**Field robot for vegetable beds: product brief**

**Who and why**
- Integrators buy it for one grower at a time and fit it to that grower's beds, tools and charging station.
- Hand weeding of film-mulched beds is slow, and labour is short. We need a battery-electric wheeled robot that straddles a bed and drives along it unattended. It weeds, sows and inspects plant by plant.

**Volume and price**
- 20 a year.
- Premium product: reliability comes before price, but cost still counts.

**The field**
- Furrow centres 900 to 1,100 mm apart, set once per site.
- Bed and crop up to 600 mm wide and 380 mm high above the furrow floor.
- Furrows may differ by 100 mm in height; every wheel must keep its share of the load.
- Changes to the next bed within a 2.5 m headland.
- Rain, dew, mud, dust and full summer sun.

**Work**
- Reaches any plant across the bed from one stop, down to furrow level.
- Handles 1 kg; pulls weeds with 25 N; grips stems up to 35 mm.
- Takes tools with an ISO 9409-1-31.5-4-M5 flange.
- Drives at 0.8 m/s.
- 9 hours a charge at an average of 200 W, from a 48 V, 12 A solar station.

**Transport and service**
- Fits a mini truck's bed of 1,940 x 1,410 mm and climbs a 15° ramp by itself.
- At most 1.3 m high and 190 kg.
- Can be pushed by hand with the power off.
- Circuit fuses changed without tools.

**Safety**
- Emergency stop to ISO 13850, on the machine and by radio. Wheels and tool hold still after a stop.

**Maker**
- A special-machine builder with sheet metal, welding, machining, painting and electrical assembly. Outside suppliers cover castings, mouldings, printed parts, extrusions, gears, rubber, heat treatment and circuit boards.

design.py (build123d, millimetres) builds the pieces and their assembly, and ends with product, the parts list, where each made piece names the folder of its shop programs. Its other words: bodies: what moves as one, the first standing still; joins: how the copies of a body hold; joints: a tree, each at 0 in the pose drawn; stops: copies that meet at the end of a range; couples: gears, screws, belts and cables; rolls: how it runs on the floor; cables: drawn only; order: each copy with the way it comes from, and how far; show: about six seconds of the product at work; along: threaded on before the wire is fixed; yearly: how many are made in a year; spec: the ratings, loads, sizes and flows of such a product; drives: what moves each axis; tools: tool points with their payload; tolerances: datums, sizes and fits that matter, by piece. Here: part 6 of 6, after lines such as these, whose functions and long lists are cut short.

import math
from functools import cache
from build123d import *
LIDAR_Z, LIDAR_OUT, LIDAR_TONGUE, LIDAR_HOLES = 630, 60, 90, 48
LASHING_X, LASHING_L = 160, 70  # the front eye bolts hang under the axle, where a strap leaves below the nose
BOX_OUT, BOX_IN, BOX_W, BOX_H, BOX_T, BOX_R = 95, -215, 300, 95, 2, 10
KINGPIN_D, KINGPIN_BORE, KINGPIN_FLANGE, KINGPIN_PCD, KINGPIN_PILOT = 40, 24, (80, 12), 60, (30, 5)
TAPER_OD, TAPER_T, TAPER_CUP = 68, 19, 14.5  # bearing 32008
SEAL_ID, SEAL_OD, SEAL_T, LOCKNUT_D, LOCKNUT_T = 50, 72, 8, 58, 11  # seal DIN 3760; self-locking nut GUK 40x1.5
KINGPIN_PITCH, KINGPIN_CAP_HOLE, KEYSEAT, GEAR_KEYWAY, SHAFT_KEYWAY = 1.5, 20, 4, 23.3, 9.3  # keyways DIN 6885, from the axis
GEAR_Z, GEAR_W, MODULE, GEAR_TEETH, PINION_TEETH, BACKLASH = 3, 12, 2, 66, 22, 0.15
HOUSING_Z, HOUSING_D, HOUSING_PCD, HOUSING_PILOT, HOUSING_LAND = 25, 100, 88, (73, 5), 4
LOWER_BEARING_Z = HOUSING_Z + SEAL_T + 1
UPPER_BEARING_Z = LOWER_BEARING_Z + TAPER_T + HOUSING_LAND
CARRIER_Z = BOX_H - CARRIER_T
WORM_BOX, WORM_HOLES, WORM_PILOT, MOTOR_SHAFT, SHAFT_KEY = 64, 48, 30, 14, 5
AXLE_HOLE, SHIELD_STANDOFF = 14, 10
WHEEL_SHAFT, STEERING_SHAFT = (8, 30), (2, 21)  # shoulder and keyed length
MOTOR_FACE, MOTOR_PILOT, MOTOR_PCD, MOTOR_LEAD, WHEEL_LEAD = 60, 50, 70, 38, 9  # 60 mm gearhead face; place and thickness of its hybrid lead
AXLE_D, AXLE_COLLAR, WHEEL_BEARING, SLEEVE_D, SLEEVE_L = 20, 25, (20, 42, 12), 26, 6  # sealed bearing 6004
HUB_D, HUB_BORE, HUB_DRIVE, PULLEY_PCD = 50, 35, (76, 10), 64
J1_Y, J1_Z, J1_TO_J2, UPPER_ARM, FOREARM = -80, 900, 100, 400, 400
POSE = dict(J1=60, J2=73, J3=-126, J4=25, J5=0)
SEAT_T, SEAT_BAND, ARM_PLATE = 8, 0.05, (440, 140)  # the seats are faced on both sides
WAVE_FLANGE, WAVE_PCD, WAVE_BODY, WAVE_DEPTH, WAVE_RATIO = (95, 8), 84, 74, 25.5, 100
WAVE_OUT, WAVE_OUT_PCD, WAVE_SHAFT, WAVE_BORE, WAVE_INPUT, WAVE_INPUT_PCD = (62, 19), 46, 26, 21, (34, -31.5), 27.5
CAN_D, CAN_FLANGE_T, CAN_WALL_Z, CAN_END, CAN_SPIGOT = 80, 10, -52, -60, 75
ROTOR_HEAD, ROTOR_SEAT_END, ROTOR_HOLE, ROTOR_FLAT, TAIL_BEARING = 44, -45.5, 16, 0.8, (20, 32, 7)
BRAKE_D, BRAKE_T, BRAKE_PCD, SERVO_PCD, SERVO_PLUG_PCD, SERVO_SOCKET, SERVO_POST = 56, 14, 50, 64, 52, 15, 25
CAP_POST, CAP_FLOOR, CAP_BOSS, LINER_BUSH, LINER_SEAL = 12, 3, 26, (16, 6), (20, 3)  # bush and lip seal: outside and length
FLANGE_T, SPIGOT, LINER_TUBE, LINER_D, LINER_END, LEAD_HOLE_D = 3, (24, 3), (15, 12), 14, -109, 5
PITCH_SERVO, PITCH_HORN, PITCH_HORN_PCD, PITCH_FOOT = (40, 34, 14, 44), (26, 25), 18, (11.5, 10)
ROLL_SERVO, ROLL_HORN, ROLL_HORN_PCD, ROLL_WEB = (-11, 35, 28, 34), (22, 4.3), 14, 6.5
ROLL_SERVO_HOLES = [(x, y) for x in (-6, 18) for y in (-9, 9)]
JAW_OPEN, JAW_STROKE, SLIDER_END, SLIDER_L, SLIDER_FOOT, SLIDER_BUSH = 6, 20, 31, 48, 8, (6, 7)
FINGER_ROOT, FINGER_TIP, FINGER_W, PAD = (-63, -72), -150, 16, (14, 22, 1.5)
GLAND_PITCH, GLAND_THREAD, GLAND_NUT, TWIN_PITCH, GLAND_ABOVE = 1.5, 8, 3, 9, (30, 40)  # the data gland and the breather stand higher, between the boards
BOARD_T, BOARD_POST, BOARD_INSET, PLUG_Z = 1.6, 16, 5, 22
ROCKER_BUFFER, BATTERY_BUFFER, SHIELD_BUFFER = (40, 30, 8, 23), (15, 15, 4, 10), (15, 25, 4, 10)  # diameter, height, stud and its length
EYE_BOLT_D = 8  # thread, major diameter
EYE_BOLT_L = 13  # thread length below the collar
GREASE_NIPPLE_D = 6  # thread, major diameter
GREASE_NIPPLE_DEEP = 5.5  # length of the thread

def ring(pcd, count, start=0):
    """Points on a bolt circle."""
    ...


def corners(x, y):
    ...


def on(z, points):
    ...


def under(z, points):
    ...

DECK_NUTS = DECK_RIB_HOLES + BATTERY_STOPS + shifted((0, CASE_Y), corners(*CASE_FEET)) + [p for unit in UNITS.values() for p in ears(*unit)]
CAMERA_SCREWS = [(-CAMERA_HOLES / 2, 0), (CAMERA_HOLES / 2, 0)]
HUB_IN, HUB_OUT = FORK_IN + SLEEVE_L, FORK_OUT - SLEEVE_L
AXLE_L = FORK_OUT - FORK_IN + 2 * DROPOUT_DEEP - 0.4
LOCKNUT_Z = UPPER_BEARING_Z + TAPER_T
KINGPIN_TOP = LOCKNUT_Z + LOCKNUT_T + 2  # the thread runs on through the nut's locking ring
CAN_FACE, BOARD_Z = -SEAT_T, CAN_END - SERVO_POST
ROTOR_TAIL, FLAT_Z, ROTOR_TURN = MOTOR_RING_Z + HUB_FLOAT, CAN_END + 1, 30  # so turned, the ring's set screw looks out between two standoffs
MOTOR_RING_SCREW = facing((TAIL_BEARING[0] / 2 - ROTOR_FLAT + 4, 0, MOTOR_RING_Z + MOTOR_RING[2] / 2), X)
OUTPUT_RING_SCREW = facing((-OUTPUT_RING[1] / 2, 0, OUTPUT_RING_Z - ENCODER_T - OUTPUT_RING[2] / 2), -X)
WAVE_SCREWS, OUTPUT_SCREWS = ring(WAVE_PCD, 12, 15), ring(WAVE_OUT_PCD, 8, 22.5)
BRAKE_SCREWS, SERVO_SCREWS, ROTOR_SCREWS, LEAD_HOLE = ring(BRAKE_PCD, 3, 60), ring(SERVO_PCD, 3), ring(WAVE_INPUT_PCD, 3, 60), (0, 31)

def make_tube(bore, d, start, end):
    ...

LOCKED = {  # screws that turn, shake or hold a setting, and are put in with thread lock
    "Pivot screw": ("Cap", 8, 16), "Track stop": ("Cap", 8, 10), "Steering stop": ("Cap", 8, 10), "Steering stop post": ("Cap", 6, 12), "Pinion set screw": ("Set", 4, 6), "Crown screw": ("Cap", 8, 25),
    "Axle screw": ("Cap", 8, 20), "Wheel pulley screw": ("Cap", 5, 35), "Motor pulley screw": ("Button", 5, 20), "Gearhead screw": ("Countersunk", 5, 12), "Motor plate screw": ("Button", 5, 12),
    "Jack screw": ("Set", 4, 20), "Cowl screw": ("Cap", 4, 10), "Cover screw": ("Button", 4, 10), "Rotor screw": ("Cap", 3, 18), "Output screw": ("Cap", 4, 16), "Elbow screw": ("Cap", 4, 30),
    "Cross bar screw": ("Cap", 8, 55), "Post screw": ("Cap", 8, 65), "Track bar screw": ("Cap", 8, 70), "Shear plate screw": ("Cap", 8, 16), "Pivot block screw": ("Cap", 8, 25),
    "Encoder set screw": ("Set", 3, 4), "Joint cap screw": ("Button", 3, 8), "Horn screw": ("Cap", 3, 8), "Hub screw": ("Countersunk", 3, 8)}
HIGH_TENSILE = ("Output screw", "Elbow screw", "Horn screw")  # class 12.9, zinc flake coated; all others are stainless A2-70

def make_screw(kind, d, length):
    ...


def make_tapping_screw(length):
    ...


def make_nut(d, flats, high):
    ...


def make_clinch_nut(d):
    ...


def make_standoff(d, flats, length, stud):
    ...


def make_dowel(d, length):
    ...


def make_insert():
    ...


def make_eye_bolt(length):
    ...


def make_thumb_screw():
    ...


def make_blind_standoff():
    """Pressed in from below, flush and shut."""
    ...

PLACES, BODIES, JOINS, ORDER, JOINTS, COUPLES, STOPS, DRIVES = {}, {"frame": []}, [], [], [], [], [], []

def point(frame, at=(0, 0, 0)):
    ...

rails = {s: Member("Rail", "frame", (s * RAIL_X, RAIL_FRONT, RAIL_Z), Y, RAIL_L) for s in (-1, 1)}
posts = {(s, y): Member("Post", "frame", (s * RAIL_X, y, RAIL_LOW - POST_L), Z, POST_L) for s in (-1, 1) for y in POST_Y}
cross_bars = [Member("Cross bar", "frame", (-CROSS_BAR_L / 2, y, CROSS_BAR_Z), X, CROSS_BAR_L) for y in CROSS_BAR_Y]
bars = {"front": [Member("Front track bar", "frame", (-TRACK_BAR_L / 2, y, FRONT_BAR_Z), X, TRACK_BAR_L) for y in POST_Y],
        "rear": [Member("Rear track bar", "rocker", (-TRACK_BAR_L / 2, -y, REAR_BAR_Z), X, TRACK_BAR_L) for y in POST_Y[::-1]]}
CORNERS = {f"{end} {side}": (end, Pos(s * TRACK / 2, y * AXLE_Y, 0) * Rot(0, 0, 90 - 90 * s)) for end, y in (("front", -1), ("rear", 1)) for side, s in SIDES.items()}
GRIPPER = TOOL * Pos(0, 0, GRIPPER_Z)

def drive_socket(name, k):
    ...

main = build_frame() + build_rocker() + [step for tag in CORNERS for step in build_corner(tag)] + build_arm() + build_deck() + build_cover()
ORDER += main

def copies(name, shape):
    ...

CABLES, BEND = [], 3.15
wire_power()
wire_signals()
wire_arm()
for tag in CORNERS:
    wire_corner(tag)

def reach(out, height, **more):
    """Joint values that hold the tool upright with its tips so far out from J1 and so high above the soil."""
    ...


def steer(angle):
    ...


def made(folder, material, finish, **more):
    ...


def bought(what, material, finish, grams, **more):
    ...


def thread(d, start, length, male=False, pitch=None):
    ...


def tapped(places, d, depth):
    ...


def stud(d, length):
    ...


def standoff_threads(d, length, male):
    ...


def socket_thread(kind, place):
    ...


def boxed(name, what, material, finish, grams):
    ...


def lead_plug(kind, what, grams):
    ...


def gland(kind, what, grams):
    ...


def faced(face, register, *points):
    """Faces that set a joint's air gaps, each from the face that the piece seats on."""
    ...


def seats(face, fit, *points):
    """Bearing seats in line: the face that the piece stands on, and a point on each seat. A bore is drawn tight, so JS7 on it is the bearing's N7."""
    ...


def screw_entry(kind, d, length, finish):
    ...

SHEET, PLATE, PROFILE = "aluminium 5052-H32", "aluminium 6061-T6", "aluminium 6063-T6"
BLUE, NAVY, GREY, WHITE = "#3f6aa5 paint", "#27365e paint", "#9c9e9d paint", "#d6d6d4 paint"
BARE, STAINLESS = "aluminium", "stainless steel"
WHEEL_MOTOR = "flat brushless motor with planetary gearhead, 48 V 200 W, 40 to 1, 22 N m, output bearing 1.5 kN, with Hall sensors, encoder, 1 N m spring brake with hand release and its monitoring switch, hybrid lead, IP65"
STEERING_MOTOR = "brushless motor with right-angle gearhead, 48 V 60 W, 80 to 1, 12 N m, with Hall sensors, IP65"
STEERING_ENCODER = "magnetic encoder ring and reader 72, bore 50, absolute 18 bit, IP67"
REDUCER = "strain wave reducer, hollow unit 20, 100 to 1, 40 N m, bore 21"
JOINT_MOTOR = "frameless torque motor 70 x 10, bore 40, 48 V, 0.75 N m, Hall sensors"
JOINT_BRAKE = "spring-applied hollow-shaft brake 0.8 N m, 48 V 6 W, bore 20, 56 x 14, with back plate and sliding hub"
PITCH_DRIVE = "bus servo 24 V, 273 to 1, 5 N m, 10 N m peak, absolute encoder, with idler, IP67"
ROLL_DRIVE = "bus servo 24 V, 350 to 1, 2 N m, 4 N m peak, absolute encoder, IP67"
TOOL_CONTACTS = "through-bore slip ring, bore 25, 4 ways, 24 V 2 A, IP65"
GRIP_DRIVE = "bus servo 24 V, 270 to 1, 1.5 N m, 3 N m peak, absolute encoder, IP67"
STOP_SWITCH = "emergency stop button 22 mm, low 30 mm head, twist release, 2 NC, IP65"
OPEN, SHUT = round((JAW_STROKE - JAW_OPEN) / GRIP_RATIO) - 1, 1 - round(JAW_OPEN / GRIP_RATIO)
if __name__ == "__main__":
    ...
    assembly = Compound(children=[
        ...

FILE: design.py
        *copies("Eye bolt", Rot(0, 0, 90) * make_eye_bolt(EYE_BOLT_L)),  # Eye bolt
        *copies("Front eye bolt", Rot(0, 0, 90) * make_eye_bolt(LASHING_L)),  # Front eye bolt
        *copies("Thumb screw", make_thumb_screw()),  # Thumb screw
        *copies("Shield standoff", make_standoff(5, 8, SHIELD_STANDOFF, 8)),  # Shield standoff
        *copies("Housing standoff", make_standoff(5, 8, CARRIER_Z - BOX_T, 8)),  # Housing standoff
        *copies("Drive standoff", make_standoff(3, 5.5, SERVO_POST, 6)),  # Drive standoff
        *copies("Cap standoff", make_standoff(3, 5.5, CAP_POST, 6)),  # Cap standoff
        *copies("Board standoff", make_blind_standoff()),  # Board standoff
        *copies("Clinch nut M4", make_clinch_nut(4)),  # Clinch nut M4
        *copies("Clinch nut M6", make_clinch_nut(6)),  # Clinch nut M6
        *copies("Insert M3", make_insert()),  # Insert M3
        *copies("Dowel 5x12", make_dowel(5, 12)),  # Dowel 5x12
        *copies("Dowel 6x16", make_dowel(6, 16)),  # Dowel 6x16
        *copies("Dowel 8x12", make_dowel(8, 12)),  # Dowel 8x12
        *copies("Dowel 8x16", make_dowel(8, 16)),  # Dowel 8x16
        *copies("Tapping screw 2.9x16", make_tapping_screw(16)),  # Tapping screw 2.9x16
        *copies("Nut M4", make_nut(4, 7, 5)),  # Nut M4
        *copies("Nut M8", make_nut(8, 13, 9.2)),  # Nut M8
        *copies("Lead sleeve", make_tube(3.8, LEAD_HOLE_D - 0.04, CAN_END - 1, CAN_WALL_Z)),  # Lead sleeve
        *copies("Axle screw, thread lock", make_screw(*LOCKED["Axle screw"])),  # Axle screw, thread lock
        *copies("Button screw M3x6", make_screw("Button", 3, 6)),  # Button screw M3x6
        *copies("Button screw M3x8", make_screw("Button", 3, 8)),  # Button screw M3x8
        *copies("Button screw M4x8", make_screw("Button", 4, 8)),  # Button screw M4x8
        *copies("Button screw M5x8", make_screw("Button", 5, 8)),  # Button screw M5x8
        *copies("Cap screw M3x10", make_screw("Cap", 3, 10)),  # Cap screw M3x10
        *copies("Cap screw M3x12", make_screw("Cap", 3, 12)),  # Cap screw M3x12
        *copies("Cap screw M3x20", make_screw("Cap", 3, 20)),  # Cap screw M3x20
        *copies("Cap screw M3x25", make_screw("Cap", 3, 25)),  # Cap screw M3x25
        *copies("Cap screw M4x10", make_screw("Cap", 4, 10)),  # Cap screw M4x10
        *copies("Cap screw M4x16", make_screw("Cap", 4, 16)),  # Cap screw M4x16
        *copies("Cap screw M4x50", make_screw("Cap", 4, 50)),  # Cap screw M4x50
        *copies("Cap screw M5x20", make_screw("Cap", 5, 20)),  # Cap screw M5x20
        *copies("Cap screw M6x16", make_screw("Cap", 6, 16)),  # Cap screw M6x16
        *copies("Cap screw M6x65", make_screw("Cap", 6, 65)),  # Cap screw M6x65
        *copies("Cap screw M8x14", make_screw("Cap", 8, 14)),  # Cap screw M8x14
        *copies("Cap screw M8x18", make_screw("Cap", 8, 18)),  # Cap screw M8x18
        *copies("Countersunk screw M3x8", make_screw("Countersunk", 3, 8)),  # Countersunk screw M3x8
        *copies("Countersunk screw M3x12", make_screw("Countersunk", 3, 12)),  # Countersunk screw M3x12
        *copies("Countersunk screw M5x16", make_screw("Countersunk", 5, 16)),  # Countersunk screw M5x16
        *copies("Countersunk screw M6x20", make_screw("Countersunk", 6, 20)),  # Countersunk screw M6x20
        *copies("Cover screw, thread lock", make_screw(*LOCKED["Cover screw"])),  # Cover screw, thread lock
        *copies("Cowl screw, thread lock", make_screw(*LOCKED["Cowl screw"])),  # Cowl screw, thread lock
        *copies("Crown screw, thread lock", make_screw(*LOCKED["Crown screw"])),  # Crown screw, thread lock
        *copies("Elbow screw, thread lock", make_screw(*LOCKED["Elbow screw"])),  # Elbow screw, thread lock
        *copies("Gearhead screw, thread lock", make_screw(*LOCKED["Gearhead screw"])),  # Gearhead screw, thread lock
        *copies("Jack screw, thread lock", make_screw(*LOCKED["Jack screw"])),  # Jack screw, thread lock
        *copies("Motor plate screw, thread lock", make_screw(*LOCKED["Motor plate screw"])),  # Motor plate screw, thread lock
        *copies("Motor pulley screw, thread lock", make_screw(*LOCKED["Motor pulley screw"])),  # Motor pulley screw, thread lock
        *copies("Output screw, thread lock", make_screw(*LOCKED["Output screw"])),  # Output screw, thread lock
        *copies("Pinion set screw, thread lock", make_screw(*LOCKED["Pinion set screw"])),  # Pinion set screw, thread lock
        *copies("Pivot screw, thread lock", make_screw(*LOCKED["Pivot screw"])),  # Pivot screw, thread lock
        *copies("Rotor screw, thread lock", make_screw(*LOCKED["Rotor screw"])),  # Rotor screw, thread lock
        *copies("Steering stop post, thread lock", make_screw(*LOCKED["Steering stop post"])),  # Steering stop post, thread lock
        *copies("Steering stop, thread lock", make_screw(*LOCKED["Steering stop"])),  # Steering stop, thread lock
        *copies("Track stop, thread lock", make_screw(*LOCKED["Track stop"])),  # Track stop, thread lock
        *copies("Wheel pulley screw, thread lock", make_screw(*LOCKED["Wheel pulley screw"])),  # Wheel pulley screw, thread lock
        *copies("Cross bar screw, thread lock", make_screw(*LOCKED["Cross bar screw"])),  # Cross bar screw, thread lock
        *copies("Post screw, thread lock", make_screw(*LOCKED["Post screw"])),  # Post screw, thread lock
        *copies("Track bar screw, thread lock", make_screw(*LOCKED["Track bar screw"])),  # Track bar screw, thread lock
        *copies("Shear plate screw, thread lock", make_screw(*LOCKED["Shear plate screw"])),  # Shear plate screw, thread lock
        *copies("Pivot block screw, thread lock", make_screw(*LOCKED["Pivot block screw"])),  # Pivot block screw, thread lock
        *copies("Encoder set screw, thread lock", make_screw(*LOCKED["Encoder set screw"])),  # Encoder set screw, thread lock
        *copies("Joint cap screw, thread lock", make_screw(*LOCKED["Joint cap screw"])),  # Joint cap screw, thread lock
        *copies("Horn screw, thread lock", make_screw(*LOCKED["Horn screw"])),  # Horn screw, thread lock
        *copies("Hub screw, thread lock", make_screw(*LOCKED["Hub screw"])),  # Hub screw, thread lock
    ])

product = {
    "name": "Autonomous agricultural field robot",
    "yearly": 20,
    "pieces": {
        "Roof skin": made("roof_skin", SHEET, BLUE),
        "Side panel": made("side_panel", SHEET, BLUE),
        "Rear panel": made("rear_panel", SHEET, BLUE),
        "Hatch": made("hatch", SHEET, BLUE),
        "Leg housing": made("leg_housing", SHEET, BLUE),
        "Housing cover": made("housing_cover", SHEET, BLUE),
        "Shoulder": made("shoulder", SHEET, GREY),
        "Leaf guard": made("leaf_guard", SHEET, GREY),
        "Right upper corner": made("right_upper_corner", "PA12", GREY),
        "Right lower corner": made("right_lower_corner", "PA12", GREY),
        "Left upper corner": made("left_upper_corner", "PA12", GREY),
        "Left lower corner": made("left_lower_corner", "PA12", GREY),
        "Cover rib": made("cover_rib", SHEET, BARE),
        "Deck": made("deck", SHEET, BARE),
        "Battery strap": made("battery_strap", SHEET, BARE),
        "Front plate": made("front_plate", SHEET, BARE),
        "Side gusset": made("side_gusset", SHEET, BARE),
        "Panel stay": made("panel_stay", SHEET, BARE),
        "Belt flange": made("belt_flange", SHEET, BARE),
        "Strap pad": made("strap_pad", "foam", "black rubber"),
        "Hatch gasket": made("hatch_gasket", "foam", "black rubber"),
        "Roof lining": made("roof_lining", "foam", "light grey rubber"),
        "Rail": made("rail", PROFILE, BARE),
        "Post": made("post", PROFILE, BARE),
        "Cross bar": made("cross_bar", PROFILE, BARE),
        "Stop post": made("stop_post", PROFILE, BARE),
        "Front track bar": made("front_track_bar", PROFILE, BARE),
        "Rear track bar": made("rear_track_bar", PROFILE, BARE),
        "Panel stiffener": made("panel_stiffener", PROFILE, BARE),
        "Front hanger": made("front_hanger", PLATE, BARE),
        "Rear hanger": made("rear_hanger", PLATE, BARE),
        "Motor plate": made("motor_plate", PLATE, BARE),
        "Jack block": made("jack_block", PLATE, BARE),
        "Shear plate": made("shear_plate", PLATE, BARE),
        "Pressure plate": made("pressure_plate", PLATE, BARE),
        "Pivot block": made("pivot_block", PLATE, BARE),
        "Clamp bar": made("clamp_bar", PLATE, BARE),
        "Bearing housing": made("bearing_housing", PLATE, BARE),
        "Fork crown": made("fork_crown", PLATE, BARE),
        "Wheel pulley": made("wheel_pulley", PLATE, BARE),
        "Pivot pin": made("pivot_pin", "alloy steel 42CrMo4", "nickel"),
        "Pivot sleeve": made("pivot_sleeve", "stainless steel 303", STAINLESS),
        "Carrier plate": made("carrier_plate", PLATE, BLUE),
        "Kingpin": made("kingpin", "steel C45", "zinc steel", threads=[thread(KINGPIN_D, (0, 0, LOCKNUT_Z - 1), KINGPIN_TOP - LOCKNUT_Z + 1, True, KINGPIN_PITCH)]),
        "Steering gear": made("steering_gear", "steel C45", "nickel"),
        "Steering pinion": made("steering_pinion", "steel C45", "nickel"),
        "Kingpin cap": made("kingpin_cap", "acetal (POM)", "black plastic"),
        "Front inner fork plate": made("front_inner_fork_plate", PLATE, BLUE),
        "Front outer fork plate": made("front_outer_fork_plate", PLATE, BLUE),
        "Front leg hood": made("front_leg_hood", SHEET, BLUE),
        "Front outer shield": made("front_outer_shield", SHEET, BLUE),
        "Front inner shield": made("front_inner_shield", SHEET, BLUE),
        "Rear inner fork plate": made("rear_inner_fork_plate", PLATE, BLUE),
        "Rear outer fork plate": made("rear_outer_fork_plate", PLATE, BLUE),
        "Rear leg hood": made("rear_leg_hood", SHEET, BLUE),
        "Rear outer shield": made("rear_outer_shield", SHEET, BLUE),
        "Rear inner shield": made("rear_inner_shield", SHEET, BLUE),
        "Sensor pod": made("sensor_pod", "PA12", NAVY),
        "Motor cowl": made("motor_cowl", SHEET, BLUE),
        "Cowl cheek": made("cowl_cheek", SHEET, BLUE),
        "Belt guard": made("belt_guard", "PA12", NAVY),
        "Belt lid": made("belt_lid", "PA12", NAVY),
        "Hub": made("hub", PLATE, "black anodised aluminium"),
        "Axle": made("axle", "stainless steel 303", STAINLESS),
        "Axle sleeve": made("axle_sleeve", "stainless steel 303", STAINLESS),
        "Arm plate": made("arm_plate", PLATE, BARE),
        "Turret pad": made("turret_pad", PLATE, BARE),
        "Turret cheek": made("turret_cheek", PLATE, BARE),
        "Motor housing": made("motor_housing", PLATE, BARE),
        "Rotor shaft": made("rotor_shaft", PLATE, BARE),
        "Output flange": made("output_flange", PLATE, BARE),
        "Elbow spacer": made("elbow_spacer", PLATE, BARE),
        "Tool flange": made("tool_flange", PLATE, BARE),
        "Horn hub": made("horn_hub", PLATE, BARE),
        "Bore liner": made("bore_liner", PROFILE, BARE),
        "Upper arm": made("upper_arm", PLATE, WHITE),
        "Upper arm cover": made("upper_arm_cover", SHEET, WHITE),
        "Forearm": made("forearm", PROFILE, WHITE),
        "Wrist lid": made("wrist_lid", PLATE, WHITE),
        "Tool coupling": made("tool_coupling", PLATE, WHITE),
        "Joint cap": made("joint_cap", PLATE, BARE),
        "Wrist socket": made("wrist_socket", "PA12", "#d6d6d4 plastic"),
        "Wrist housing": made("wrist_housing", "PA12", "#d6d6d4 plastic"),
        "Finger": made("finger", "PA12", "#d6d6d4 plastic"),
        "Gripper frame": made("gripper_frame", "PA12", "#9a4428 plastic"),
        "Gripper pinion": made("gripper_pinion", "brass C360", "brass"),
        "Guide rod": made("guide_rod", "stainless steel 303", STAINLESS),
        "Finger pad": made("finger_pad", "rubber NBR", "light grey rubber"),
        "Distribution board": made("distribution_board", "FR4", "green plastic"),
        "Stop board": made("stop_board", "FR4", "green plastic"),
        "Control box": made("control_box", SHEET, BARE),
        "Box end": made("box_end", SHEET, BARE),
        "Box rim": made("box_rim", SHEET, BARE),
        "Box lid": made("box_lid", SHEET, BARE),
        "Box gasket": made("box_gasket", "foam", "black rubber"),
        "Tyre": bought("cycle tyre 40-406 with inner tube", "rubber", "black rubber", 620),
        "Rim": bought("cycle rim ETRTO 406 x 25, 16 holes", "aluminium 6061-T6", BARE, 480),
        "Outer spoke": bought("spoke 2 x 164 with nipple", "stainless steel 304", STAINLESS, 5, flexible=True),
        "Inner spoke": bought("spoke 2 x 153 with nipple", "stainless steel 304", STAINLESS, 5, flexible=True),
        "Timing belt": bought("timing belt HTD 8M, 20 wide, endless, 760 long, 95 teeth, high torque, aramid cord", "rubber", "black rubber", 75),
        "Motor pulley": bought("timing pulley HTD 8M, 22 teeth, 20 mm belt, without flanges, bore 14, keyway", "aluminium 6061-T6", BARE, 175),
        "Wheel gearmotor": bought(WHEEL_MOTOR, "aluminium", "dark grey paint", 2000, threads=tapped(on(0, ring(MOTOR_PCD, 4, 45)), 5, 10)),
        "Wheel gearmotor shaft": bought(WHEEL_MOTOR, "steel", "bright steel", 120, threads=tapped([Pos(0, 0, sum(WHEEL_SHAFT))], 5, 13)),
        "Brake release lever": bought(WHEEL_MOTOR, "steel", "zinc steel", 20),
        "Lever switch": bought(WHEEL_MOTOR, "pbt", "black plastic", 5),
        "Steering gearmotor": bought(STEERING_MOTOR, "aluminium", "dark grey paint", 1500, threads=tapped(under(HOUSING_Z + 2 - CARRIER_Z, corners(WORM_HOLES / 2, WORM_HOLES / 2)), 5, 10)),
        "Steering gearmotor shaft": bought(STEERING_MOTOR, "steel", "bright steel", 90),
        "Kingpin bearing cup": bought("taper roller bearing 32008, 40 x 68 x 19", "bearing steel 100Cr6", "bright steel", 89),
        "Kingpin bearing cone": bought("taper roller bearing 32008, 40 x 68 x 19", "bearing steel 100Cr6", "bright steel", 181),
        "Kingpin locknut": bought("self-locking bearing nut GUK M40x1.5, 58 x 11, with nylon ring", "steel", "zinc steel", 100, threads=[thread(KINGPIN_D, (0, 0, 0), LOCKNUT_T, False, KINGPIN_PITCH)]),
        "Kingpin seal": bought("rotary shaft seal 50 x 72 x 8, type A, nbr", "rubber NBR", "black rubber", 22),
        "V-ring": bought("V-ring seal VA-80, fitted width 9, nbr", "rubber NBR", "black rubber", 12),
        "Seam cord": bought("EPDM sponge cord 2 x 2, closed cell, 480 long", "foam", "black rubber", 0.5),
        "Grease nipple": bought("grease nipple M6, DIN 71412 A, straight", "zinc steel", "zinc steel", 3.1, threads=stud(GREASE_NIPPLE_D, GREASE_NIPPLE_DEEP)),
        "Track handle": bought("bridge handle, holes 94 apart, for M6 cap screws", "pa6", "black plastic", 38),
        "Gear key": bought("parallel key DIN 6885 A 8 x 7 x 22", "steel C45", "bright steel", 9),
        "Steering encoder ring": bought(STEERING_ENCODER, "steel", "blackened steel", 90),
        "Steering encoder reader": bought(STEERING_ENCODER, "zinc", "black plastic", 20),
        "Battery buffer": bought("rubber buffer 15 x 15, one stud M4 x 10", "rubber", "black rubber", 6, threads=stud(*BATTERY_BUFFER[2:])),
        "Shield buffer": bought("rubber buffer 15 x 25, one stud M4 x 10", "rubber", "black rubber", 8, threads=stud(*SHIELD_BUFFER[2:])),
        "Rocker buffer": bought("rubber buffer 40 x 30, one stud M8 x 23", "rubber", "black rubber", 68, threads=stud(*ROCKER_BUFFER[2:])),
        "Stop sleeve": bought("polyurethane tube 10 x 14, 6 long, 90 Shore A", "polyurethane rubber", "black rubber", 0.5),
        "Cap O-ring": {"bought": "ORING 65x1.5", "finish": "black rubber"},
        "Joint O-ring": {"bought": "ORING 72x1.5", "finish": "black rubber"},
        "Liner seal": bought("sealing ring G 14 x 20 x 3, nbr", "rubber NBR", "black rubber", 0.7),
        "Liner bush": bought("dry-running polymer sleeve bush 14 x 16 x 6", "acetal (POM)", "dark grey plastic", 0.4),
        "Slider bush": bought("dry-running sleeve bush 5 x 6 x 7, polyamide with solid lubricants", "PA6", "dark grey plastic", 0.1),
        "Carrier seal": bought("self-adhesive EPDM foam tape 8 x 3, closed cell, 1200 long", "foam", "black rubber", 4),
        "Cable clip": bought("cable clip for profile slot 8, cable 7, nylon", "pa6", "black plastic", 1.5),
        "Washer M5": {"bought": "ISO7089 M5", "finish": STAINLESS},
        "Washer M8": {"bought": "ISO7089 M8", "finish": STAINLESS},
        "Pivot bush": bought("flanged composite bush 20 x 23 x 21.5, flange 30", "steel strip with sintered bronze and PTFE lining", "tin-plated steel", 20),
        "Pivot washer": bought("large washer 8.4 x 30 x 2", "stainless steel 304", STAINLESS, 10),
        "Axle washer": bought("large washer ISO 7093, 8.4 x 24 x 2", "stainless steel 304", STAINLESS, 6),
        "Pulley washer": bought("large washer 5.3 x 20 x 1.5", "stainless steel 304", STAINLESS, 3),
        "Wheel bearing inner ring": {"bought": "BEARING 6004", "finish": "bright steel"},
        "Wheel bearing outer ring": {"bought": "BEARING 6004", "finish": "bright steel"},
        "Tail bearing inner ring": {"bought": "BEARING 6804", "finish": "bright steel"},
        "Tail bearing outer ring": {"bought": "BEARING 6804", "finish": "bright steel"},
        "Roll bearing inner ring": {"bought": "BEARING 6805", "finish": "bright steel"},
        "Roll bearing outer ring": {"bought": "BEARING 6805", "finish": "bright steel"},
        **boxed("Corner controller", "two-channel brushless motor controller 48 V, 2 x 15 A, CAN, STO input that also cuts its brake output, encoder input, 12 V sensor supply, brake switch looped through, M15 hybrid sockets, IP67",
                "aluminium", "black anodised aluminium", 340),
        "Side sensor": bought("ultrasonic ranging sensor 18 mm, 12 V, IP67", "pbt", "light grey plastic", 15),
        "Strain wave housing": bought(REDUCER, "alloy steel", "grey steel", 940),
        "Strain wave output": bought(REDUCER, "bearing steel", "bright steel", 280, threads=tapped(on(WAVE_OUT[1], OUTPUT_SCREWS), 4, 6)),
        "Strain wave input": bought(REDUCER, "alloy steel", "bright steel", 130, threads=tapped(under(WAVE_INPUT[1], ROTOR_SCREWS), 3, 4.6)),
        "Motor stator": bought(JOINT_MOTOR, "laminated steel and copper", "copper", 185),
        "Motor rotor": bought(JOINT_MOTOR, "steel ring with neodymium magnets", "nickel", 60),
        "Brake": bought(JOINT_BRAKE, "steel", "zinc steel", 150),
        "Brake disc": bought(JOINT_BRAKE, "steel", "blackened steel", 25),
        "Motor encoder ring": bought("magnetic encoder ring 36 on a hub, bore 20, M3 set screw", "bonded ferrite on aluminium", "blackened steel", 13, threads=tapped([MOTOR_RING_SCREW * Pos(0, 0, 0.8)], 3, 3.9)),
        "Output encoder ring": bought("absolute magnetic encoder ring 24 on a hub, bore 14, M3 set screw", "bonded ferrite on aluminium", "blackened steel", 7, threads=tapped([OUTPUT_RING_SCREW], 3, 3.9)),
        "Servo drive": bought("round servo drive 48 V, 15 A, CAN, varnished, an encoder reader on each face, STO input that also cuts its brake output, brake release input, M15 hybrid sockets 14 A, IP67", "FR4", "green plastic", 55,
                              threads=[socket_thread("Drive plug", drive_socket("J1", k)) for k in (0, 1)]),
        "Pitch servo": bought(PITCH_DRIVE, "aluminium", "#d6d6d4 plastic", 175, threads=tapped(on(PITCH_SERVO[3], corners(*PITCH_FOOT)), 3, 6)),
        "Pitch servo horns": bought(PITCH_DRIVE, "aluminium", BARE, 25, threads=tapped(on(PITCH_HORN[1], ring(PITCH_HORN_PCD, 4, 45)) + under(-PITCH_HORN[1], ring(PITCH_HORN_PCD, 4, 45)), 3, 4.8)),
        "Roll servo": bought(ROLL_DRIVE, "aluminium", "#d6d6d4 plastic", 76, threads=tapped(on(0, ROLL_SERVO_HOLES), 3, 6)),
        "Roll servo horn": bought(ROLL_DRIVE, "aluminium", BARE, 8, threads=tapped(under(-ROLL_SERVO[3] - ROLL_HORN[1], ring(ROLL_HORN_PCD, 4)), 3, 4.1)),
        "Gripper servo": bought(GRIP_DRIVE, "aluminium", "#d6d6d4 plastic", 76, threads=tapped(on(0, ROLL_SERVO_HOLES), 3, 6)),
        "Gripper servo horn": bought(GRIP_DRIVE, "aluminium", BARE, 8, threads=tapped(under(-ROLL_SERVO[3] - ROLL_HORN[1], ring(ROLL_HORN_PCD, 4)), 3, 4.1)),
        "Slip ring": bought(TOOL_CONTACTS, "pa6", "black plastic", 35),
        "Slip ring rotor": bought(TOOL_CONTACTS, "pa6", "black plastic", 14),
        "Depth camera": bought("stereo depth camera 90 x 25 x 25, GMSL2 with power over coax, SMB plug, 12 V 2 W, IP65", "aluminium", BARE, 72, threads=tapped(on(0, CAMERA_SCREWS), 3, 5)),
        "Lidar": bought("3D lidar 12 V 6.5 W, Ethernet, IP67", "aluminium", "dark grey paint", 265, threads=tapped(on(0, corners(LIDAR_HOLES / 2, LIDAR_HOLES / 2)), 4, 7)),
        "Battery": bought("lithium iron phosphate battery pack 48 V 24 Ah, with protection circuit and thermistor", "abs", "dark grey paint", 11000),
        **boxed("Computer", "fanless computer 12 V 60 W, CAN with a 12 V digital input and push-pull output, 3 Ethernet, 2 GMSL2 camera ports with power over coax, IP65", "aluminium", "black anodised aluminium", 1700),
        **boxed("Converter 24 V", "DC/DC converter 48 V to 24 V, 100 W, off without 12 V on its remote input, IP67", "aluminium", BARE, 480),
        **boxed("Converter 12 V", "DC/DC converter 48 V to 12 V, 150 W, IP67", "aluminium", BARE, 480),
        **boxed("Navigation unit", "RTK satellite receiver with inertial unit, two antenna inputs, Ethernet, 12 V 3 W, IP67", "aluminium", "dark grey paint", 280),
        **boxed("Router", "LTE router 12 V 5 W, Ethernet, antenna socket, IP67", "aluminium", "dark grey paint", 150),
        **boxed("Radio stop", "radio emergency stop receiver 12 V 1.5 W, two safety contacts that open at its hand transmitter's button or when the link is lost, IP65", "aluminium", "dark grey paint", 220),
        **boxed("Contactor", "sealed DC contactor 48 V 100 A, M6 studs, coil 12 V 6 W, with mirror contact, IP67", "pa6", "black plastic", 330),
        **boxed("Main fuse", "sealed fuse holder with fuse 58 V 40 A, two M6 studs a side", "pa6", "black plastic", 70),
        **boxed("Brake chopper", "shunt regulator with its resistor, cuts in at 59 V, 10 A peak, 200 W for a minute, IP65", "aluminium", BARE, 520),
        **boxed("Charge diode", "ideal diode module 100 V 25 A, potted", "aluminium", "black anodised aluminium", 110),
        "Charge fuse": bought("sealed holder with plug-in fuse 80 V 15 A, cap pulled off by hand, moulded leads, IP67", "pa6", "black plastic", 35),
        **lead_plug("Power plug", "angled power plug M12, L-coded, 5 poles, 63 V 16 A, IP67", 28),
        **lead_plug("Signal plug", "angled signal plug M12, coded for its socket, 8 poles, 30 V 2 A, IP67", 20),
        **lead_plug("Coaxial plug", "angled coaxial plug SMA, sealed, IP67", 6),
        **lead_plug("Cable lug", "crimp lug M6 with its nut, under a rubber boot", 12),
        **lead_plug("Drive plug", "angled hybrid plug M15, 4 power contacts 14 A and 5 signal contacts 3.6 A, 63 V, IP67", 38),
        **lead_plug("Trunk plug", "straight hybrid plug M15, 4 power contacts 14 A and 5 signal contacts 3.6 A, 63 V, IP67", 32),
        **lead_plug("Motor plug", "straight hybrid plug M15, 3 power contacts 14 A and 12 signal contacts 3.6 A, 63 V, IP67", 34),
        **lead_plug("Sensor plug", "straight sensor plug M8, 4 poles, 30 V 3 A, IP67", 7),
        **gland("Cable gland 5", "cable gland M16x1.5 with O-ring, for cable 5, IP68", 18),
        **gland("Cable gland 7", "cable gland M16x1.5 with O-ring, for cable 7, IP68", 18),
        **gland("Twin gland", "cable gland M25x1.5 with O-ring, insert for two cables 7, IP68", 42),
        **gland("Breather", "pressure-equalising vent M16x1.5 with membrane and O-ring, IP68", 14),
        "Gland nut M16": bought("hex lock nut M16x1.5, 20 across flats, 3 high", "brass", "nickel", 3.7, threads=[thread(16, (0, 0, 0), GLAND_NUT, False, GLAND_PITCH)]),
        "Gland nut M25": bought("hex lock nut M25x1.5, 29 across flats, 3 high", "brass", "nickel", 6, threads=[thread(25, (0, 0, 0), GLAND_NUT, False, GLAND_PITCH)]),
        "Stop button": bought(STOP_SWITCH, "pa6", "red plastic", 40, threads=[thread(22, (0, 0, -10), 10, True, 1)]),
        "Stop button head": bought(STOP_SWITCH, "pa6", "#c0202a plastic", 9),
        "Start button": bought("push button 16 mm, 1 NO, 12 V, IP67", "stainless steel 304", STAINLESS, 16, threads=[thread(16, (0, 0, -10), 10, True, 1)]),
        "Satellite antenna": bought("helical GNSS antenna 26 x 46, panel mount M12, IP67", "abs", "black plastic", 30, threads=[thread(12, (0, 0, -10), 10, True, 1)]),
        "Isolator": bought("battery isolator switch 48 V 100 A, 22 mm panel hole", "pa6", "red plastic", 110, threads=[thread(22, (0, 0, -10), 10, True, 1)]),
        "Charging socket": bought("charging socket 2 poles, 60 V 25 A, with a contact that the plug opens, with cap, IP67", "pa6", "black plastic", 45, threads=[thread(22, (0, 0, -10), 10, True, 1)]),
        "Release button": bought("push button 16 mm, 1 NO, 60 V 3 A, momentary, IP67", "stainless steel 304", STAINLESS, 16, threads=[thread(16, (0, 0, -10), 10, True, 1)]),
        "Mobile antenna": bought("LTE puck antenna 46 x 15, panel mount M12, IP67", "abs", "black plastic", 40, threads=[thread(12, (0, 0, -10), 10, True, 1)]),
        "Radio antenna": bought("868 MHz puck antenna 46 x 15, panel mount M12, IP67", "abs", "black plastic", 40, threads=[thread(12, (0, 0, -10), 10, True, 1)]),
        "Panel nut M12": bought("hex lock nut M12x1, 15 across flats, 2.5 high", "brass", "nickel", 1.7, threads=[thread(12, (0, 0, 0), 2.5, False, 1)]),
        "Panel nut M16": bought("hex lock nut M16x1, 19 across flats, 2.5 high", "brass", "nickel", 2.3, threads=[thread(16, (0, 0, 0), 2.5, False, 1)]),
        "Panel nut M22": bought("hex lock nut M22x1, 26 across flats, 2.5 high", "brass", "nickel", 4.3, threads=[thread(22, (0, 0, 0), 2.5, False, 1)]),
        "Deck grommet": bought("push-in rubber grommet with a retaining bead, for a 25 mm hole, bore 19, 2 mm panel", "rubber EPDM", "black rubber", 2.8, flexible=True),
        "Link grommet": bought("rubber grommet for a 20 mm hole, 20 x 15, 1.5 mm panel", "rubber EPDM", "black rubber", 1.9, flexible=True),
        "Split grommet 9": bought("split rubber grommet for a 20 mm hole, cable 9, 8 mm panel", "rubber EPDM", "black rubber", 4),
        "Split grommet 7": bought("split rubber grommet for a 20 mm hole, cable 7, 8 mm panel", "rubber EPDM", "black rubber", 4.3),
        "Split grommet 4": bought("split rubber grommet for a 16 mm hole, cable 4, 8 mm panel", "rubber EPDM", "black rubber", 3.2),
        "Keyhole grommet": bought("split rubber grommet for a 14 mm hole, cable 9, 8 mm panel", "rubber EPDM", "black rubber", 1.6),
        "Socket grommet": bought("sealing grommet for an 18 mm hole, round a 15 mm socket, 3 mm panel", "rubber EPDM", "black rubber", 1.2),
        "Wrist grommet": bought("split rubber grommet for an 8 mm hole, cable 4, 3 mm panel", "rubber EPDM", "black rubber", 0.4),
        "Hole plug": bought("blind grommet for an 8 mm hole, 3 mm panel", "rubber EPDM", "light grey rubber", 0.4),
        "Tube plug": bought("ribbed tube plug 60 x 40, wall 3, short", "ldpe", "black plastic", 9),
        "Slot nut": bought("T-slot nut for profile, slot 8, M8, drop-in with ball, steel", "mild steel", "zinc steel", 12.6, threads=[thread(8, (0, 0, -6.4), 7.6)]),
        "Eye bolt": bought("eye bolt DIN580 M8, 140 kg, stainless A2", "stainless steel 304", STAINLESS, 47, threads=stud(EYE_BOLT_D, EYE_BOLT_L)),
        "Front eye bolt": bought("eye bolt with long shank M8 x 70, collar and ring as DIN580, 140 kg, stainless A2", "stainless steel 304", STAINLESS, 68, threads=stud(EYE_BOLT_D, LASHING_L)),
        "Thumb screw": bought("knurled thumb screw M4 x 10, with collar, head 16 x 9.5", "stainless steel 303", STAINLESS, 9, threads=stud(4, 10)),
        "Shield standoff": bought("male-female hexagon standoff M5 x 10 + 8, stainless", "stainless steel 303", STAINLESS, 4, threads=standoff_threads(5, SHIELD_STANDOFF, 8)),
        "Housing standoff": bought("male-female hexagon standoff M5 x 85 + 8, stainless", "stainless steel 303", STAINLESS, 36, threads=standoff_threads(5, CARRIER_Z - BOX_T, 8)),
        "Drive standoff": bought("male-female hexagon standoff M3 x 25 + 6, stainless", "stainless steel 303", STAINLESS, 5, threads=standoff_threads(3, SERVO_POST, 6)),
        "Cap standoff": bought("male-female hexagon standoff M3 x 12 + 6, stainless", "stainless steel 303", STAINLESS, 2.4, threads=standoff_threads(3, CAP_POST, 6)),
        "Board standoff": bought("blind self-clinching standoff M3, 16 long, stainless", "stainless steel 303", STAINLESS, 1.3, threads=tapped([Pos(0, 0, BOARD_POST)], 3, 8)),
        "Clinch nut M4": {"bought": "CLINCH M4", "finish": STAINLESS},
        "Clinch nut M6": {"bought": "CLINCH M6", "finish": STAINLESS},
        "Insert M3": {"bought": "INSERT M3x4", "finish": "brass"},
        "Dowel 5x12": {"bought": "ISO2338 5x12", "finish": STAINLESS},
        "Dowel 6x16": {"bought": "ISO2338 6x16", "finish": STAINLESS},
        "Dowel 8x12": {"bought": "ISO2338 8x12", "finish": STAINLESS},
        "Dowel 8x16": {"bought": "ISO2338 8x16", "finish": STAINLESS},
        "Tapping screw 2.9x16": {"bought": "TAPPING 2.9x16", "finish": STAINLESS},
        "Nut M4": {"bought": "ISO10511 M4", "finish": STAINLESS},
        "Nut M8": {"bought": "ISO7040 M8", "finish": STAINLESS},
        "Lead sleeve": bought("silicone cable sleeve 3.8 x 5, 9 long", "silicone", "black rubber", 0.1),
        **{name: screw_entry(name.split()[0], *name.split(" M")[1].split("x"), STAINLESS) for name in PLACES if " screw M" in name},
        **{f"{name}, thread lock": screw_entry(*size, "zinc steel" if name in HIGH_TENSILE else STAINLESS) for name, size in LOCKED.items()},
    },
    "bodies": BODIES, "joins": JOINS, "joints": JOINTS, "stops": STOPS, "couples": COUPLES, "drives": DRIVES, "order": ORDER,

    # Rails: 48 V, 40 A from both batteries through the main fuse and the isolator to the distribution board; 48 V motor bus behind the contactor, precharged through 10 ohms, fused at 10 A
    # for each corner and for the arm, and held under 60 V by the brake chopper; 24 V, 4 A from the converter on the motor bus, which ENABLE switches on; 12 V, 12 A from the converter ahead of the contactor.
    # Charging: socket, charge diode, charge fuse and main fuse lead to the batteries ahead of the isolator; the diode keeps the socket dead, and the plug opens the stop circuit.
    # Each corner controller: its trunk (48 V on 1.5 mm2, CAN, ENABLE, the lever switch's pair); by two cables through the kingpin, the wheel motor (three phases of 1 mm2 on 14 A contacts;
    # Hall sensors, encoder, brake and lever switch on 11 signal contacts) and the side sensor; steering motor; steering encoder.
    # J1 to J3: each servo drive feeds its stator and brake and reads both encoder rings; the arm trunk (48 V on 1 mm2 and 24 V on 0.5 mm2, with their returns, on 14 A contacts; CAN, ENABLE, RELEASE)
    # goes from drive to drive; 24 V and CAN go on to the J4 and J5 servos, and by the slip ring to the grip servo.
    # Computer (12 V): CAN and ENABLE from the distribution board, and its heartbeat to the watchdog; data of lidar, router and navigation unit; both cameras, which it feeds over their coaxial leads.
    # Stop board (12 V): a fused outlet each for lidar, router, navigation unit and radio stop. The stop circuit runs through the four lever switches, the charging socket and the watchdog's relay, then in two channels
    # through the radio stop and the stop button. These hold force-guided relays, which feed the contactor's coil and, apart from that, ENABLE to every drive's STO input: a stop takes off the torque and closes the brakes
    # even on a live bus. Start is fed from the end of that circuit; it works on release of the button, after the precharge, and only if the contactor's mirror contact and both relays have fallen back.
    # A lead that passes a gland or a joint's bore is threaded first, and its contacts are then crimped on and pushed into the plug.
    # Brakes by hand: a lever on each wheel motor; the release button feeds the arm's brakes from ahead of the contactor for as long as it is held.
    "cables": CABLES,
    # The rocker follows the ground; on a flat floor it stays level. Links, legs and soil lie within the arm's ranges, and the controller keeps the arm off them.
    "rolls": {"along": [0, -1, 0], "wheels": [[f"{tag} wheel", f"Tyre-{k + 1}"] for k, tag in enumerate(CORNERS)]},
    "tools": [{"on": "Finger-1", "at": point(GRIPPER, (JAW_OPEN + PAD[2], 0, FINGER_TIP + 5)), "payload_kg": 1}],
    "show": [
        {"move": {"roll": 600}, "seconds": 1.5},
        {"move": reach(260, 90, J1=-20, J5=60, grip=OPEN), "seconds": 1.2},
        {"move": reach(260, 15), "seconds": 0.5},
        {"move": {"grip": SHUT}, "seconds": 0.4},
        {"move": reach(260, 170), "seconds": 0.7},
        {"move": reach(330, 200, J1=-135, J5=-60), "seconds": 1.4},
        {"move": {"grip": OPEN}, "seconds": 0.4},
        {"move": {**{name: 0 for name in POSE}, "grip": 0, "roll": 1000}, "seconds": 1.5},
        {"move": steer(90), "seconds": 1.5},
        {"move": steer(0), "seconds": 1.5},
    ],
    "tolerances": {
        "Kingpin": seats((KINGPIN_PCD / 2, 0, GEAR_Z), "h6", (0, KINGPIN_D / 2, UPPER_BEARING_Z)),
        "Bearing housing": seats((HOUSING_PCD / 2, 0, CARRIER_Z), "JS7", *[(0, 0, z + TAPER_T / 2) for z in (UPPER_BEARING_Z, LOWER_BEARING_Z)]),
        "Hub": seats((HUB_D / 2 - 2, 0, HUB_IN), "JS7", (0, 0, HUB_IN + WHEEL_BEARING[2] / 2), (0, 0, HUB_OUT - WHEEL_BEARING[2] / 2)),
        "Axle": seats((AXLE_D / 3, 0, AXLE_L / 2), "h6", *[(0, AXLE_D / 2, way * (HUB_OUT - HUB_IN) / 2) for way in (-1, 1)]),
        **{name: faced((WAVE_PCD / 2, 0, 0), (0, 0, -SEAT_T / 2), (WAVE_PCD / 2, 0, -SEAT_T)) for name in ("Arm plate", "Turret cheek")},
        "Upper arm": faced((UPPER_ARM + WAVE_PCD / 2, 0, 0), (UPPER_ARM, 0, SEAT_T / 2), (UPPER_ARM + WAVE_PCD / 2, 0, SEAT_T)),
        "Motor housing": faced((WAVE_PCD / 2, 0, CAN_FACE), (0, 0, -WAVE_DEPTH + 2), (0, -SERVO_PCD / 2, CAN_END)),
        "Rotor shaft": faced((0, WAVE_INPUT_PCD / 2, WAVE_INPUT[1]), (0, 0, WAVE_INPUT[1] + 2), (0, TAIL_BEARING[0] / 2 - 1, ROTOR_TAIL))},
    "spec": {"grams": 150000, "size": [1338, 1424, 1154], "volts": 48, "watts": 200, "run_hours": 9, "use": "outdoor"},
}
